We build a medium diesel engine for tractors and trucks, and need a belt-driven coolant pump for it. The inlet, the pumping chamber and the spiral outlet are cast in our block; the pump bolts on and closes the chamber.

1. We need 60,000 a year, at no more than EUR 18 each, without bolts and sealing ring.
2. The block offers a flat face, an 85 mm bore and two M8 threads, 81 and 68 mm from the bore's axis. Seen from the belt side, the first lies left, 26° below horizontal; the second lies right, 23° above. Our 91 x 5 mm O-ring seals the joint.
3. The chamber's far wall is a 45° cone, 30.2 mm deep at 30 mm radius, ending at a 48 mm inlet. The rotor must run 0.3 to 1.2 mm from it.
4. The flat back of a 36 mm belt drives the pump. Its middle runs 66.5 mm from the block's face and wanders 1.5 mm either way. Its surface speed is 21 m/s at rated engine speed, turning the pump anticlockwise seen from the belt side. It must not bend round less than 80 mm, and there is room for 100 mm.
5. The belt pulls with 1,000 N, in any direction. Allow torque peaks of 10 N m.
6. At rated speed we need 180 l/min at 14 m head.
7. The coolant is half glycol with inhibitors, from -40 to 130 °C, at up to 3 bar.
8. Coolant that passes the shaft must run out where a mechanic sees it, and must not reach the bearings.
9. The pump may stand out 110 mm from the block and weigh 2.4 kg.
10. It should run 10,000 hours without attention.

---

**What the block and belt leave open**

The block fixes the face, the bore, the bolts and the chamber wall. The belt fixes its own plane and surface speed. I can choose the pulley and impeller diameters, and how a bearing, a seal and a drain fit between belt and block.

The belt's 1,000 N acts 66.5 mm from the face, so the joint sees 66.5 N m. At worst the pump tips about the flange's edge, 54 mm from the axis, which asks 1.2 kN of the two bolts together. Coolant at 3 bar inside the 100 mm sealing circle adds 2.4 kN. That is about 2 kN on the worse bolt, small beside the roughly 15 kN to which an M8 is tightened.

**Speed against impeller size**

The impeller must pass the 85 mm bore. At 82.5 mm it has 1.25 mm to spare all round. Head then depends on speed, and so on the pulley.

An 89 mm pulley turns at 21 / (π × 0.089) = 75 rev/s, or 4,500 rpm, and the tips run at 19.4 m/s. With u²/g = 38.5 m and a head coefficient near 0.42, I expect about 16 m. A 100 mm pulley would fill the room, but it gives only 4,000 rpm and under 13 m. An 80 mm pulley would bend the belt at its limit and run the seal faster for head that nobody asked for.

**The belt has to run over the bearing**

A flat pulley ahead of the housing is the simple layout, but the belt face starts 46.5 mm from the block. Seal, drain room and bearing, one behind the other, reach out to 76 mm. So the pulley is a cup that reaches back over a slim nose holding the bearing. The middle of the belt falls more than 9 mm inside the end of the bearing's outer ring, which keeps shaft bending low. The pulley's hub projects outward, since the nose is in the way inward. It ends 99 mm from the block, inside the 110 allowed.

Two separate ball bearings would need a ground shaft, a spacer and retaining rings. I buy a sealed shaft bearing instead, in which a roller row and a ball row run directly on the shaft. Its ring is 30 mm across and 39 long; the shaft is 15.918 mm at the pulley and 12 mm at the impeller. The price aim decides this.

**Iron or aluminium round the bearing**

Die-cast aluminium would take more than half the mass out of the housing. But from 20 to 130 °C a 30 mm aluminium bore outgrows the steel ring by about 0.035 mm, and the seat is only 0.043 mm under the ring's nominal size. The ring could creep. Grey cast iron grows almost as steel does, and 2.4 kg leaves room for it.

It does not leave room for solid iron. The flange is 9 mm thick and only the ears have 13, and a cored dish hollows the front. Filling both would add about 0.4 kg and break the limit.

The nose tapers from 44 to 42 mm outside, which leaves about 6 mm of wall at its end. At its root the belt's pull gives 30.5 N m / 6,560 mm³, about 5 MPa. At the edge of the drain hole it is under 10 MPa. Even EN-GJL-150 bears about 70 MPa in bending fatigue.

**Keeping coolant out of the grease**

A bought face seal sits in a 34 mm bore with its flange on a turned face, and coolant pressure pushes it onto that face. Behind it lies a cored room 47 mm across. A 5 mm hole leads straight down from it, and another straight up as a vent. Seepage would have to stand 8.5 mm deep before it reached the bearing's bore.

The O-ring's groove is 3.6 mm deep, between the pilot and a 100 mm outer wall. The ring is 101 mm outside, so the wall holds it while the pump is offered up. It is squeezed by 28% and fills 72% of the groove.

**An open plastic impeller on a steel grip**

A closed impeller, with a front shroud, would need a second moulding joined on. The block's cone can serve as the shroud, so the impeller is open: seven vanes with edges at about 45°, swept 30° backward. It is injection-moulded in PPS with 40% glass, which bears coolant at 130 °C.

Plastic pressed straight onto the shaft would creep loose when hot. A steel insert grips instead, through a thick collar 22 mm across and 7 mm of bore. It is stainless 420, which expands no more than the shaft. A 304 insert would lose about 0.006 mm when hot, out of a least interference of 0.017. The knurled collar passes 10 N m to the plastic at about 2 MPa of shear.

**Torque through plain press fits**

The pulley grips 15.5 mm of full shaft diameter. At friction 0.12, 10 N m needs 14 MPa of pressure. The 0.058 mm fit gives far more, an estimated 70 N m at its loosest. It also stretches the hub past yield, so the pulley is ductile iron; grey iron could crack.

The insert needs 52 MPa for 10 N m. At its loosest I estimate 80 MPa and 15 N m.

**How the pieces are made**

- Housing: green-sand cast round a core, parted at the flange, with 1.5 to 5° of draft outside. It is held by the flange's rim while face, groove, pilot and both seats are cut in one chucking, so they share an axis.
- Pulley: sand-cast mouth down, so the cup draws its own sand. Belt face and bore are turned together.
- Insert: turned from bar, reamed and knurled.
- Impeller: moulded round the insert through a central gate, which fills the hub all round without a weld line. A 13.5 mm drill takes the gate out.

Neither iron piece is painted; the housing is oiled. The seal's flange stops on its turned face. The bearing's bore has no shoulder, which keeps the boring simple; the press tool sets the depth.

**Pressing without hurting the bearing**

1. Press the bearing in by its outer ring, flush with the nose.
2. Press in the seal, with both nose and shaft backed.
3. Press on the pulley, flush with the shaft's end, with the shaft's thin end backed.
4. Stand the shaft's drive end on an anvil and press on the impeller by its insert. The estimated 2.7 to 9.8 kN runs through insert and shaft alone. The press stops when the insert's front is 20 ±0.1 mm above the flange face.
5. Spin by hand and leak-test with air.

**Check against the brief**

1. Price: not costed; quotes at 60,000 a year have to be set against the EUR 18 before release. The bought bearing and seal, the moulded impeller and the plain seats serve it.
2. Mounting: met, with 9 mm holes on the given threads and a pilot turned to 84.90 to 84.96 mm. At a full 85 mm it could stick; this leaves it 0.04 to 0.10 mm in a bore of just 85.
3. Gap to the cone: met as drawn, with 0.70 to 0.87 mm, and about 0.5 to 1.1 with 0.3 mm of axial error. Whether that covers press depth, bearing play, moulding and the pilot's play isn't shown; they have to be summed. The vanes' edges run straight on past the inlet's 24 mm radius and end at the noses, about 23 mm from the axis. Crests with a 4 mm rounding would fall back to about 2.6 mm over the last 2.5 mm of the wall before the inlet. The fuller crests narrow the way in a little, so flow and head are to be tested with them.
4. Belt: met. The 89 mm pulley has a 40 mm flat, against 39 for belt and wander. The vanes sweep back for the given rotation.
5. Belt pull and torque: met in the housing's nose, bolts and fits; the weakest fit carries 15 N m. The bearing's rating is to be confirmed under life.
6. Flow and head: to be tested in the block; I expect 16 m at 200 l/min.
7. Coolant: the flange's bending at 3 bar, with the belt's pull, is still to be worked out. It is 5.4 mm thick under the O-ring's groove, and must be thickened there if that falls short. The seal, and the plastic hub from -40 to 130 °C, are to be tested.
8. Drainage: met for the way out, 5 mm wide and straight down, in the open 36 mm between flange and pulley. Whether drops creep along the shaft to the bearing's own seals is to be tested.
9. Size and mass: met, 99 mm and 2.1 kg (0.29 bought, 1.8 made).
10. Life: to be tested. 10,000 hours at 4,500 rpm are 2.7 billion turns; a roller row that takes the whole 1,000 N then needs a dynamic rating of about 10.7 kN. The bearing's maker has to confirm this and the load on each row.

Some weak spots stay open. Without shoulders, a badly set press tool puts a piece at the wrong depth, so depths must be gauged. At its tightest, 0.041 mm, the insert yields through about 30% of its section; its grip after hot running must be measured. A film of plastic may run into its bore during moulding, so the first shots need looking at, and the mould's core pin must fit closer if they show one. Bare iron will rust outside once the oil is gone; I have yet to ask whether you want it painted.

design.py (build123d, millimetres) builds the pieces and their assembly, and ends with product, the parts list, where each made piece names the folder of its shop programs. Its other words: bodies: what moves as one, the first standing still; joins: how the copies of a body hold; joints: a tree, each at 0 in the pose drawn; order: each copy with the way it comes from, and how far; show: about six seconds of the product at work; stands: false if it is held, hung or bolted down; mounted: what a wall, door or bench holds; part_of: the larger machine; carries: the load of its use; yearly: how many are made in a year; spec: the ratings, loads, sizes and flows of such a product.

FILE: design.py
"""Belt-driven engine coolant pump. Every piece is built about the shaft: z runs toward the impeller, z = 0 is the flange face."""
from math import acos, cos, degrees, radians, sin, tan

from build123d import *


FLANGE_TURN, ROTOR_TURN = -26, 188.5

# Shaft bearing, a catalogue unit: a roller row and a ball row run directly on the stepped shaft
SHAFT_D, SHAFT_END = 12, 25.5
SHAFT_LEAD, SHAFT_LEAD_DEPTH, SHAFT_EDGE_R, SHAFT_PIP_R = 2.5, 0.4, 0.8, 0.5
DRIVE_D, DRIVE_END, SHAFT_STEP = 15.918, -99, -33  # the catalogue's shaft for a 30 mm ring
BEARING_D, BEARING_L = 30, 39
BEARING_WALL, BEARING_RECESS, BEARING_CHAMFER, BEARING_PLAY = 2.5, 1, 0.5, 0.04

# Face seal for a 12 mm shaft and a 34 mm seat, a catalogue unit
SEAL_SEAT_D, SEAL_DEPTH, SEAL_FLANGE_D, SEAL_SHEET = 34, 8, 39, 0.5
SEAL_BELLOWS_D, SEAL_FACE_D, SEAL_BORE, SEAL_RING_D = 26, 21, 16, 27
SEAL_BELLOWS_H, SEAL_FACE_H, SEAL_H = 4, 5.5, 10  # above the seat's face

# Press fits: interference on the diameter
BEARING_FIT = 0.043  # mid-way in the bearing maker's bore for iron, 29.947 to 29.967, which allows for the ring's own tolerance
SEAL_FIT = 0.07  # the thin cup is sold 0.2 over its seat and gives as it goes in (under 100 MPa in the iron); it is drawn as pressed
PULLEY_FIT = 0.058  # the ductile hub yields a little, and carries 70 N m at its loosest
IMPELLER_END_FIT = 0.035  # 0.017 to 0.041 in tolerance: 15 N m at its loosest; at its tightest it stretches the plastic hub by 0.1%
SLEEVE_FIT = 0.06  # the seal's thin sleeve, as sold
LEAD_IN, LEAD_ANGLE = 1, 30  # at the mouth of each seat
LEAD_WIDTH = LEAD_IN * tan(radians(LEAD_ANGLE))

# Housing
DRAFT, HOLLOW_DRAFT, CAST_R, EDGE_R = 2, 10, 4, 1.5
FLANGE_D, FLANGE_T = 108, 9
EARS = [(81, 0), (68, 183)]  # bolt radius and angle: the ears are unequal, so the pump goes on one way only
EAR_D, EAR_T, EAR_BOSS_D, EAR_ROOT_R = 20, 13, 21, 2
BOLT_HOLE_D = 9  # ISO 273 clearance for the engine's M8 bolts
PILOT_D, PILOT_H, PILOT_CHAMFER = 84.93, 4, 0.8  # centres the pump in the block's 85 mm bore; drawn mid-way in its band, 84.90 to 84.96
GROOVE_D, GROOVE_DEPTH = 100, 3.6  # the engine's 91 x 5 O-ring is 1% larger, so the outer wall holds it; it is squeezed by 28% and fills 72%
GROOVE_CHAMFER, GROOVE_R = 0.5, 0.4
BOWL_D, BOWL_END, BOWL_DROP, BOWL_R, BOWL_DRAFT = 64, -34, 2, 5, 5
BOWL_FOOT_D = 85  # the bowl's foot lies within the flange
NOSE_D, NOSE_DRAFT = 44, 1.5
RIB_W, RIB_REACH, RIB_SLOPE, RIB_R = 10, 54, 48, 3  # one to each ear
NOSE_END = -76
DISH_D, DISH_STEP, MOAT_D, MOAT_FLOOR = 73, -2, 50, -9.5  # a cored dish keeps the wall even
SEAT_FACE, SEAT_FACE_D = -5, 41  # coolant pressure holds the seal's flange on this face
DRAIN_D, DRAIN_FROM, DRAIN_TO, DRAIN_CONE = 47, -15, -27, 45  # cored room that catches seepage
WEEP_D, WEEP_Z, WEEP_ANGLE = 5, -21, -90 - FLANGE_TURN  # weep hole straight down and vent straight up
BEARING_SEAT_D = BEARING_D - BEARING_FIT
AXIS_HEIGHT = FLANGE_D / 2

# Pulley, for the flat back of a ribbed belt; the belt runs over the bearing's rows
PULLEY_D, BELT_EDGE, PULLEY_END, PULLEY_CHAMFER = 89, -46.5, -87, 0.5
RIM_T, RIM_R, RIM_SLOPE = 4, 2, 40
WEB_T, WEB_DISH, HUB_D, HUB_R, HUB_FACE = 6, 3, 34, 1.2, -80
PULLEY_BORE = round(DRIVE_D - PULLEY_FIT, 2)

# Impeller: at 4,500 rpm its tips run at 19 m/s; 200 l/min then take 2 N m and gain about 16 m of head
IMPELLER_D, DISC_BACK, DISC_T, MOULD_DRAFT = 82.5, 5, 3.2, 1.25
CONE_D, CONE_ANGLE, CONE_BLEND_R = 61, 27, 20
BOSS_D, BOSS_FOOT_D, BOSS_TOP, BOSS_EDGE_R = 22, 23, 20, 0.4
BACK_BOSS_D, BACK_BOSS_END, BACK_BOSS_DRAFT, BACK_BOSS_R = 29, 6, 2, 1.2  # it wraps the insert's collar, and is filled all round from its end
VANES, VANE_T, VANE_L, ROOT_R, VANE_EDGE_R = 7, 3.2, 39, 0.8, 0.4
VANE_SWEEP, NOSE_LEAN = 30, 26  # backward from the radius at the tip, and from the axis
TIP_TOP, TIP_R, EDGE_ANGLE, CREST_D = 18, 1, 45, 42  # the edges aim well inside the 48 mm inlet, so that they stay straight up to the vanes' noses
EJECTOR_D, EJECTOR_PCD, EJECTOR_ANGLE, MARK_DEPTH = 5.5, 72, 7.5, 0.2
BOSS_MARKS, BOSS_MARK_D, BOSS_MARK_PCD, BOSS_MARK_ANGLE = 4, 2, 19, 18
DISC_TOP = DISC_BACK + DISC_T
CONE_TOP = DISC_TOP + (CONE_D - BOSS_FOOT_D) / 2 * tan(radians(CONE_ANGLE))
CREST = TIP_TOP + (IMPELLER_D - CREST_D) / 2 * tan(radians(EDGE_ANGLE))

# Hub insert, of a stainless steel that expands no more than the shaft. Only its thick collar grips; the thin nose is drilled clear of the shaft.
# The collar's knurl drives the impeller, and is drawn plain
INSERT_D, INSERT_MOUTH_D = 16.5, 13.5
INSERT_BACK, DRILL_POINT = 8, 118  # a drill's point leaves the cone at each end of the grip
COLLAR_D, COLLAR_TO, COLLAR_CHAMFER, COLLAR_ROOT_R = 22, 15.5, 0.8, 0.4
INSERT_BORE = SHAFT_D - IMPELLER_END_FIT
INSERT_BORE_OVER, INSERT_BORE_UNDER = 0.005, 0.006  # the reamed bore is drawn mid-way in its band, 11.959 to 11.970
MOUTH_CONE = (INSERT_MOUTH_D - INSERT_BORE) / 2 / tan(radians(DRILL_POINT / 2))


def slope(angle):
    return tan(radians(angle))


def polar(r, angle):
    return r * cos(radians(angle)), r * sin(radians(angle))


def section(*corners):
    """A half section on Plane.XZ through corners (r, z) or (r, z, fillet radius)."""
    with BuildSketch() as outline:
        with BuildLine():
            Polyline([c[:2] for c in corners], close=True)
        make_face()
        for r, z, radius in (c for c in corners if len(c) == 3):
            fillet(outline.vertices().sort_by_distance((r, z, 0))[0], radius)
    return Plane.XZ * outline.face()


def flange_outline():
    """The round flange, joined to each ear by two tangents."""
    with BuildSketch() as outline:
        Circle(FLANGE_D / 2)
        for reach, angle in EARS:
            centre, spread = Vector(polar(reach, angle)), degrees(acos((FLANGE_D - EAR_D) / 2 / reach))
            right, left = Vector(polar(1, angle - spread)), Vector(polar(1, angle + spread))
            Polygon((0, 0), right * FLANGE_D / 2, centre + right * EAR_D / 2, centre + left * EAR_D / 2, left * FLANGE_D / 2, align=None)
            with Locations(centre):
                Circle(EAR_D / 2)
    return outline.sketch


def housing_body():
    """The outside of the casting behind the flange face: flange, bolt bosses, bowl, nose and ribs."""
    with BuildPart() as relief:
        with BuildSketch(Plane.XY.offset(-FLANGE_T)):
            Circle(FLANGE_D)
            with Locations([polar(*ear) for ear in EARS]):
                Circle(EAR_BOSS_D / 2, mode=Mode.SUBTRACT)
        extrude(amount=-FLANGE_T, taper=-DRAFT)
        fillet(relief.edges().group_by(Axis.Z)[-1].filter_by(lambda e: e.radius < EAR_D), EAR_ROOT_R)
    with BuildPart() as rib:
        with BuildSketch(Plane.XY.offset(-FLANGE_T / 2)):
            with Locations((BEARING_D / 2, 0)):
                Rectangle(RIB_REACH, RIB_W, align=(Align.MIN, Align.CENTER))
        extrude(amount=NOSE_END, taper=DRAFT)
        split(bisect_by=Plane((RIB_REACH, 0, -FLANGE_T), z_dir=(-sin(radians(RIB_SLOPE)), 0, cos(radians(RIB_SLOPE)))))
        fillet(rib.edges().sort_by(SortBy.LENGTH)[-2:], RIB_R)
    with BuildPart() as body:
        # flange, relieved at the back between its bolt bosses
        extrude(flange_outline(), amount=-EAR_T, taper=DRAFT)
        add(relief.part, mode=Mode.SUBTRACT)
        rim = body.faces().filter_by(lambda f: f.bounding_box().size.Z > FLANGE_T / 2)
        fillet(rim.edges().filter_by(lambda e: e.center().Z < EDGE_R - FLANGE_T), EDGE_R)
        # bowl and nose, then the ribs over them
        revolve(section((0, 0), (BOWL_FOOT_D / 2, 0), (BOWL_FOOT_D / 2, -FLANGE_T), (BOWL_D / 2, -FLANGE_T, CAST_R),
                        (BOWL_D / 2 + (BOWL_END + FLANGE_T) * slope(BOWL_DRAFT), BOWL_END, BOWL_R), (NOSE_D / 2, BOWL_END - BOWL_DROP, CAST_R),
                        (NOSE_D / 2 + (NOSE_END - BOWL_END) * slope(NOSE_DRAFT), NOSE_END), (0, NOSE_END)).rotate(Axis.Z, 90), Axis.Z)
        add([Rot(0, 0, angle) * rib.part for _, angle in EARS])
        fillet(body.edges(Select.NEW), RIB_R)
    return body.part


def dish():
    """Corners of the cored dish, from the pilot's top down into the moat round the seal's boss."""
    return [(DISH_D / 2, PILOT_H), (DISH_D / 2 - (PILOT_H - DISH_STEP) * slope(HOLLOW_DRAFT), DISH_STEP, CAST_R), (MOAT_D / 2, MOAT_FLOOR, CAST_R)]


def drain_room(front_r, back_r):
    """Corners of the cored room between the seal's bore and the bearing's."""
    r = DRAIN_D / 2
    return [(front_r, DRAIN_FROM + (r - front_r) * slope(HOLLOW_DRAFT)), (r, DRAIN_FROM, CAST_R),
            (r, DRAIN_TO, CAST_R), (back_r, DRAIN_TO - (r - back_r) * slope(DRAIN_CONE))]


def make_housing():
    pilot, groove, seal, bearing = (d / 2 for d in (PILOT_D, GROOVE_D, SEAL_SEAT_D, BEARING_SEAT_D))
    with BuildPart() as housing:
        add(housing_body())
        # pilot and groove
        with BuildSketch():
            Circle(PILOT_D / 2)
        extrude(amount=PILOT_H)
        chamfer(housing.edges().group_by(Axis.Z)[-1], PILOT_CHAMFER)
        revolve(section((pilot, 0), (pilot, -GROOVE_DEPTH, GROOVE_R), (groove, -GROOVE_DEPTH, GROOVE_R),
                        (groove, -GROOVE_CHAMFER), (groove + GROOVE_CHAMFER, 0)), Axis.Z, mode=Mode.SUBTRACT)
        # dish, seal seat, drain room and bearing seat
        revolve(section((0, PILOT_H), *dish(), (SEAT_FACE_D / 2, SEAT_FACE),
                        (seal + LEAD_WIDTH, SEAT_FACE), (seal, SEAT_FACE - LEAD_IN), *drain_room(seal, bearing),
                        (bearing, NOSE_END + LEAD_IN), (bearing + LEAD_WIDTH, NOSE_END), (0, NOSE_END)), Axis.Z, mode=Mode.SUBTRACT)
        # bolt holes, weep hole and vent
        with Locations([polar(*ear) for ear in EARS]):
            Hole(BOLT_HOLE_D / 2)
        with BuildSketch(Plane((0, 0, WEEP_Z), z_dir=(*polar(1, WEEP_ANGLE), 0))):
            Circle(WEEP_D / 2)
        extrude(amount=BOWL_D, both=True, mode=Mode.SUBTRACT)
    return housing.part


def pulley_inside():
    """Corners of the cup's cast faces, from the rounded rim down to the hub."""
    rim, web = BELT_EDGE + RIM_T * slope(RIM_SLOPE), PULLEY_END + WEB_T
    return [(PULLEY_D / 2 - RIM_T, rim, RIM_R), (PULLEY_D / 2 - RIM_T - (rim - web) * slope(DRAFT), web, CAST_R),
            (HUB_D / 2 + WEB_DISH, web - WEB_DISH, CAST_R), (HUB_D / 2 - WEB_DISH, HUB_FACE, RIM_R)]


def make_pulley():
    r, hub, bore = PULLEY_D / 2, HUB_D / 2, PULLEY_BORE / 2
    with BuildPart() as pulley:
        revolve(section((r, BELT_EDGE), *pulley_inside(), (bore + LEAD_WIDTH, HUB_FACE), (bore, HUB_FACE - LEAD_IN), (bore, DRIVE_END),
                        (hub - PULLEY_CHAMFER, DRIVE_END), (hub, DRIVE_END + PULLEY_CHAMFER), (hub, PULLEY_END - WEB_DISH, HUB_R),
                        (r - PULLEY_CHAMFER, PULLEY_END), (r, PULLEY_END + PULLEY_CHAMFER)), Axis.Z)
    return pulley.part


def insert_outside():
    """Corners of the insert's outside, from its back to its front."""
    r, collar = INSERT_D / 2, COLLAR_D / 2
    return [(collar - COLLAR_CHAMFER, INSERT_BACK), (collar, INSERT_BACK + COLLAR_CHAMFER), (collar, COLLAR_TO - COLLAR_CHAMFER),
            (collar - COLLAR_CHAMFER, COLLAR_TO), (r, COLLAR_TO, COLLAR_ROOT_R), (r, BOSS_TOP)]


def make_hub_insert():
    bore, mouth = INSERT_BORE / 2, INSERT_MOUTH_D / 2
    with BuildPart() as insert:
        revolve(section(*insert_outside(), (mouth, BOSS_TOP), (mouth, COLLAR_TO + MOUTH_CONE), (bore, COLLAR_TO),
                        (bore, INSERT_BACK + MOUTH_CONE), (mouth, INSERT_BACK)), Axis.Z)
    return insert.part


def vane():
    """A straight, drafted vane with a round, leaning nose, before it is trimmed. Its tip lies on +x."""
    root = Plane((IMPELLER_D / 2, 0, DISC_TOP), x_dir=(*polar(1, 180 + VANE_SWEEP), 0))
    with BuildPart() as blade:
        for height in (-DISC_T / 2, CREST - DISC_TOP):
            length = VANE_L - height * slope(NOSE_LEAN)
            with BuildSketch(root.offset(height)):
                with Locations((length / 2 - VANE_T, 0)):
                    SlotOverall(length + 2 * VANE_T, VANE_T - 2 * height * slope(MOULD_DRAFT))
        loft(ruled=True)
    return blade.part


def impeller_back():
    """Corners of the hollow back, from the axis outward: it follows the cone, so that the wall stays even."""
    r = BACK_BOSS_D / 2
    root = DISC_TOP + (CONE_D / 2 - r) * slope(CONE_ANGLE) - DISC_T / cos(radians(CONE_ANGLE))
    return [(0, BACK_BOSS_END), (r - (root - BACK_BOSS_END) * slope(BACK_BOSS_DRAFT), BACK_BOSS_END, BACK_BOSS_R), (r, root, BACK_BOSS_R),
            (CONE_D / 2 - DISC_T * slope(CONE_ANGLE / 2), DISC_BACK, CONE_BLEND_R + DISC_T)]


def impeller_body():
    """The moulding's outside, with a solid hub."""
    r = IMPELLER_D / 2
    with BuildPart() as impeller:
        # the disc is drawn oversize, and trimmed together with the vanes' tips
        revolve(section((0, BOSS_TOP), (BOSS_D / 2, BOSS_TOP, BOSS_EDGE_R), (BOSS_FOOT_D / 2, CONE_TOP, ROOT_R), (CONE_D / 2, DISC_TOP, CONE_BLEND_R),
                        (CONE_D, DISC_TOP), (CONE_D, DISC_BACK), (0, DISC_BACK)), Axis.Z)
        with PolarLocations(0, VANES):
            add(vane())
        fillet(impeller.edges(Select.NEW), ROOT_R)
        # back, rim, and the vanes' edges, which follow the block's conical wall right up to the inlet
        revolve(section(*impeller_back(), (r, DISC_BACK), (r - (TIP_TOP - DISC_BACK) * slope(MOULD_DRAFT), TIP_TOP, TIP_R), (CREST_D / 2, CREST),
                        (BOSS_FOOT_D / 2, BOSS_TOP + 1), (0, BOSS_TOP + 1)), Axis.Z, mode=Mode.INTERSECT)
        fillet(impeller.edges(Select.NEW).filter_by(lambda e: e.center().Z > DISC_TOP - VANE_EDGE_R), VANE_EDGE_R)
        # ejector marks
        with BuildSketch(Plane.XY.offset(DISC_TOP - MARK_DEPTH)):
            with PolarLocations(EJECTOR_PCD / 2, VANES, EJECTOR_ANGLE):
                Circle(EJECTOR_D / 2)
        with BuildSketch(Plane.XY.offset(BOSS_TOP - MARK_DEPTH)):
            with PolarLocations(BOSS_MARK_PCD / 2, BOSS_MARKS, BOSS_MARK_ANGLE):
                Circle(BOSS_MARK_D / 2)
        extrude(amount=2 * MARK_DEPTH, mode=Mode.SUBTRACT)
    return impeller.part


def make_impeller():
    with BuildPart() as impeller:
        add(impeller_body())
        # room of the insert, and the hole that takes out the gate
        revolve(section((0, INSERT_BACK), *insert_outside(), (0, BOSS_TOP)), Axis.Z, mode=Mode.SUBTRACT)
        Hole(INSERT_MOUTH_D / 2)
    return impeller.part


def make_bearing_shaft():
    r, drive = SHAFT_D / 2, DRIVE_D / 2
    with BuildPart() as shaft:
        revolve(section((0, DRIVE_END), (drive - SHAFT_LEAD_DEPTH, DRIVE_END), (drive, DRIVE_END + SHAFT_LEAD), (drive, SHAFT_STEP),
                        (r, SHAFT_STEP + drive - r), (r, SHAFT_END - SHAFT_LEAD), (r - SHAFT_LEAD_DEPTH, SHAFT_END, SHAFT_EDGE_R),
                        (SHAFT_PIP_R, SHAFT_END), (0, SHAFT_END - MARK_DEPTH)), Axis.Z)
    return shaft.part


def make_bearing_ring():
    """The outer ring, with the room of its rows, cages and grease seals."""
    with BuildPart() as ring:
        with Locations((0, 0, NOSE_END + BEARING_L / 2)):
            Cylinder(BEARING_D / 2, BEARING_L)
            chamfer(ring.edges().filter_by(GeomType.CIRCLE), BEARING_CHAMFER)
            Cylinder(BEARING_D / 2 - BEARING_WALL, BEARING_L, mode=Mode.SUBTRACT)
            Cylinder(BEARING_D / 2 - BEARING_WALL, BEARING_L - 2 * BEARING_RECESS)
            Hole((DRIVE_D + BEARING_PLAY) / 2)
    return ring.part


def make_seal_retainer():
    """The seal's fixed half: a thin flanged cup, in which spring and bellows carry the carbon ring."""
    cup, flange, bellows, ring, bore = (d / 2 for d in (SEAL_SEAT_D + SEAL_FIT, SEAL_FLANGE_D, SEAL_BELLOWS_D, SEAL_FACE_D, SEAL_BORE))
    with BuildPart() as retainer:
        revolve(section((bore, -SEAL_DEPTH), (cup, -SEAL_DEPTH, 2 * SEAL_SHEET), (cup, 0), (flange, 0), (flange, SEAL_SHEET),
                        (cup - SEAL_SHEET, SEAL_SHEET, SEAL_SHEET), (cup - SEAL_SHEET, SEAL_SHEET - SEAL_DEPTH, SEAL_SHEET),
                        (bellows, SEAL_SHEET - SEAL_DEPTH), (bellows, SEAL_BELLOWS_H, 2 * SEAL_SHEET), (ring, SEAL_BELLOWS_H),
                        (ring, SEAL_FACE_H), (bore, SEAL_FACE_H)).moved(Pos(0, 0, SEAT_FACE)), Axis.Z)
    return retainer.part


def make_seal_sleeve():
    """The seal's turning half: sleeve, seat cup and mating ring."""
    with BuildPart() as sleeve:
        for d, low in [(SHAFT_D + 2 * SEAL_SHEET, -SEAL_DEPTH / 2), (SEAL_RING_D, SEAL_FACE_H)]:
            with Locations((0, 0, SEAT_FACE + (low + SEAL_H) / 2)):
                Cylinder(d / 2, SEAL_H - low)
        Hole((SHAFT_D - SLEEVE_FIT) / 2)
    return sleeve.part


if __name__ == "__main__":
    shaft_line = Plane((0, 0, AXIS_HEIGHT), x_dir=(0, 1, 0), z_dir=(1, 0, 0)).location
    fixed, turning = shaft_line * Rot(0, 0, FLANGE_TURN), shaft_line * Rot(0, 0, ROTOR_TURN)
    assembly = Compound(children=[
        fixed * make_housing(),  # Housing-1
        fixed * make_bearing_ring(),  # Bearing outer ring-1
        fixed * make_seal_retainer(),  # Seal retainer-1
        turning * make_bearing_shaft(),  # Bearing shaft-1
        turning * make_seal_sleeve(),  # Seal sleeve-1
        turning * make_pulley(),  # Pulley-1
        turning * make_hub_insert(),  # Hub insert-1
        turning * make_impeller(),  # Impeller-1
    ])

BEARING = "water pump shaft bearing 30 x 39, roller/ball, sealed, shaft 15.918 / 12"
SEAL = "coolant pump mechanical face seal 12 x 34, carbon on silicon carbide, HNBR bellows, sealant-coated cup 0.2 oversize"
product = {
    "name": "Engine coolant pump",
    "yearly": 60000,
    "part_of": "diesel engine",
    "stands": False,
    "mounted": ["Housing-1"],
    "pieces": {
        "Housing": {"folder": "housing", "material": "cast iron", "finish": "cast iron"},  # oiled, not painted; the coolant's inhibitors protect it
        "Pulley": {"folder": "pulley", "material": "ductile iron", "finish": "steel", "inside": "cast iron"},
        "Impeller": {"folder": "impeller", "material": "PPS-GF40", "finish": "black plastic"},
        "Hub insert": {"folder": "hub_insert", "material": "stainless steel 420", "finish": "stainless steel"},
        # each bought half is named for its main metal; cages, grease seals, bellows and face rings are inside it
        "Bearing outer ring": {"bought": BEARING, "material": "bearing steel 100Cr6", "finish": "steel", "grams": 105},
        "Bearing shaft": {"bought": BEARING, "material": "bearing steel 100Cr6", "finish": "steel", "grams": 155},
        "Seal retainer": {"bought": SEAL, "material": "stainless steel 304", "finish": "stainless steel", "grams": 16},
        "Seal sleeve": {"bought": SEAL, "material": "stainless steel 304", "finish": "stainless steel", "grams": 9},
    },
    "bodies": {
        "frame": ["Housing-1", "Bearing outer ring-1", "Seal retainer-1"],
        "rotor": ["Bearing shaft-1", "Seal sleeve-1", "Pulley-1", "Hub insert-1", "Impeller-1"],
    },
    "joins": [
        ["Bearing outer ring-1", "Housing-1", "press"],
        ["Seal retainer-1", "Housing-1", "press"],
        ["Seal sleeve-1", "Bearing shaft-1", "press"],
        ["Pulley-1", "Bearing shaft-1", "press"],
        ["Hub insert-1", "Bearing shaft-1", "press"],
        ["Impeller-1", "Hub insert-1", "overmould"],
    ],
    "joints": [{"name": "spin", "type": "hinge", "on": "frame", "moves": "rotor", "at": [NOSE_END + BEARING_L / 2, 0, AXIS_HEIGHT], "axis": [-1, 0, 0]}],

    "order": [
        {"put": ["Housing-1"]},
        # the press tools carry the stops: this punch bears on the outer ring and lands on the nose's end, flush within 0.1
        {"put": ["Bearing outer ring-1", "Bearing shaft-1"], "from": [-1, 0, 0], "travel": 110},
        # the nose's end and the shaft's drive end are both backed, so that neither half is pressed through the rolling rows
        {"put": ["Seal retainer-1", "Seal sleeve-1"], "from": [1, 0, 0], "travel": 45},
        # a flat punch lands on the shaft's end, flush within 0.1
        {"put": ["Pulley-1"], "from": [-1, 0, 0], "travel": 170},
        # the impeller is moulded round the insert, not slid onto it
        {"group": "impeller", "steps": [{"put": ["Hub insert-1"]}, {"put": ["Impeller-1"], "from": [1, 0, 0], "travel": 20}]},
        # an anvil backs the shaft's drive end and the housing hangs free: the 2.7 to 9.8 kN run from a hollow punch through insert and shaft alone.
        # No tool lands on the housing: a 2 N probe gauges the flange face and stops the servo ram by position, at BOSS_TOP within 0.1
        {"put": ["@impeller"], "from": [1, 0, 0], "travel": 75},
    ],

    "show": [{"move": {"spin": 360}, "seconds": 2.5}, {"move": {"spin": 1800}, "seconds": 3.5, "steady": True}],
    "carries": [{"on": ["Pulley-1"], "newtons": 1000}],  # the belt's pull, whose direction the engine sets, is taken downward
    "spec": {
        "grams": 2300,
        "flows": [{"of": "coolant", "in": [WEEP_Z, 0, AXIS_HEIGHT - SHAFT_D], "out": [WEEP_Z, 0, AXIS_HEIGHT - BOWL_D / 2 + 2], "bore": WEEP_D}],
        "loads": [{"joint": "spin", "newton_metres": 10}, {"in": "Housing-1", "bar": 3}],  # peak torque; the cap's 1 bar plus the pump's head
    },
}
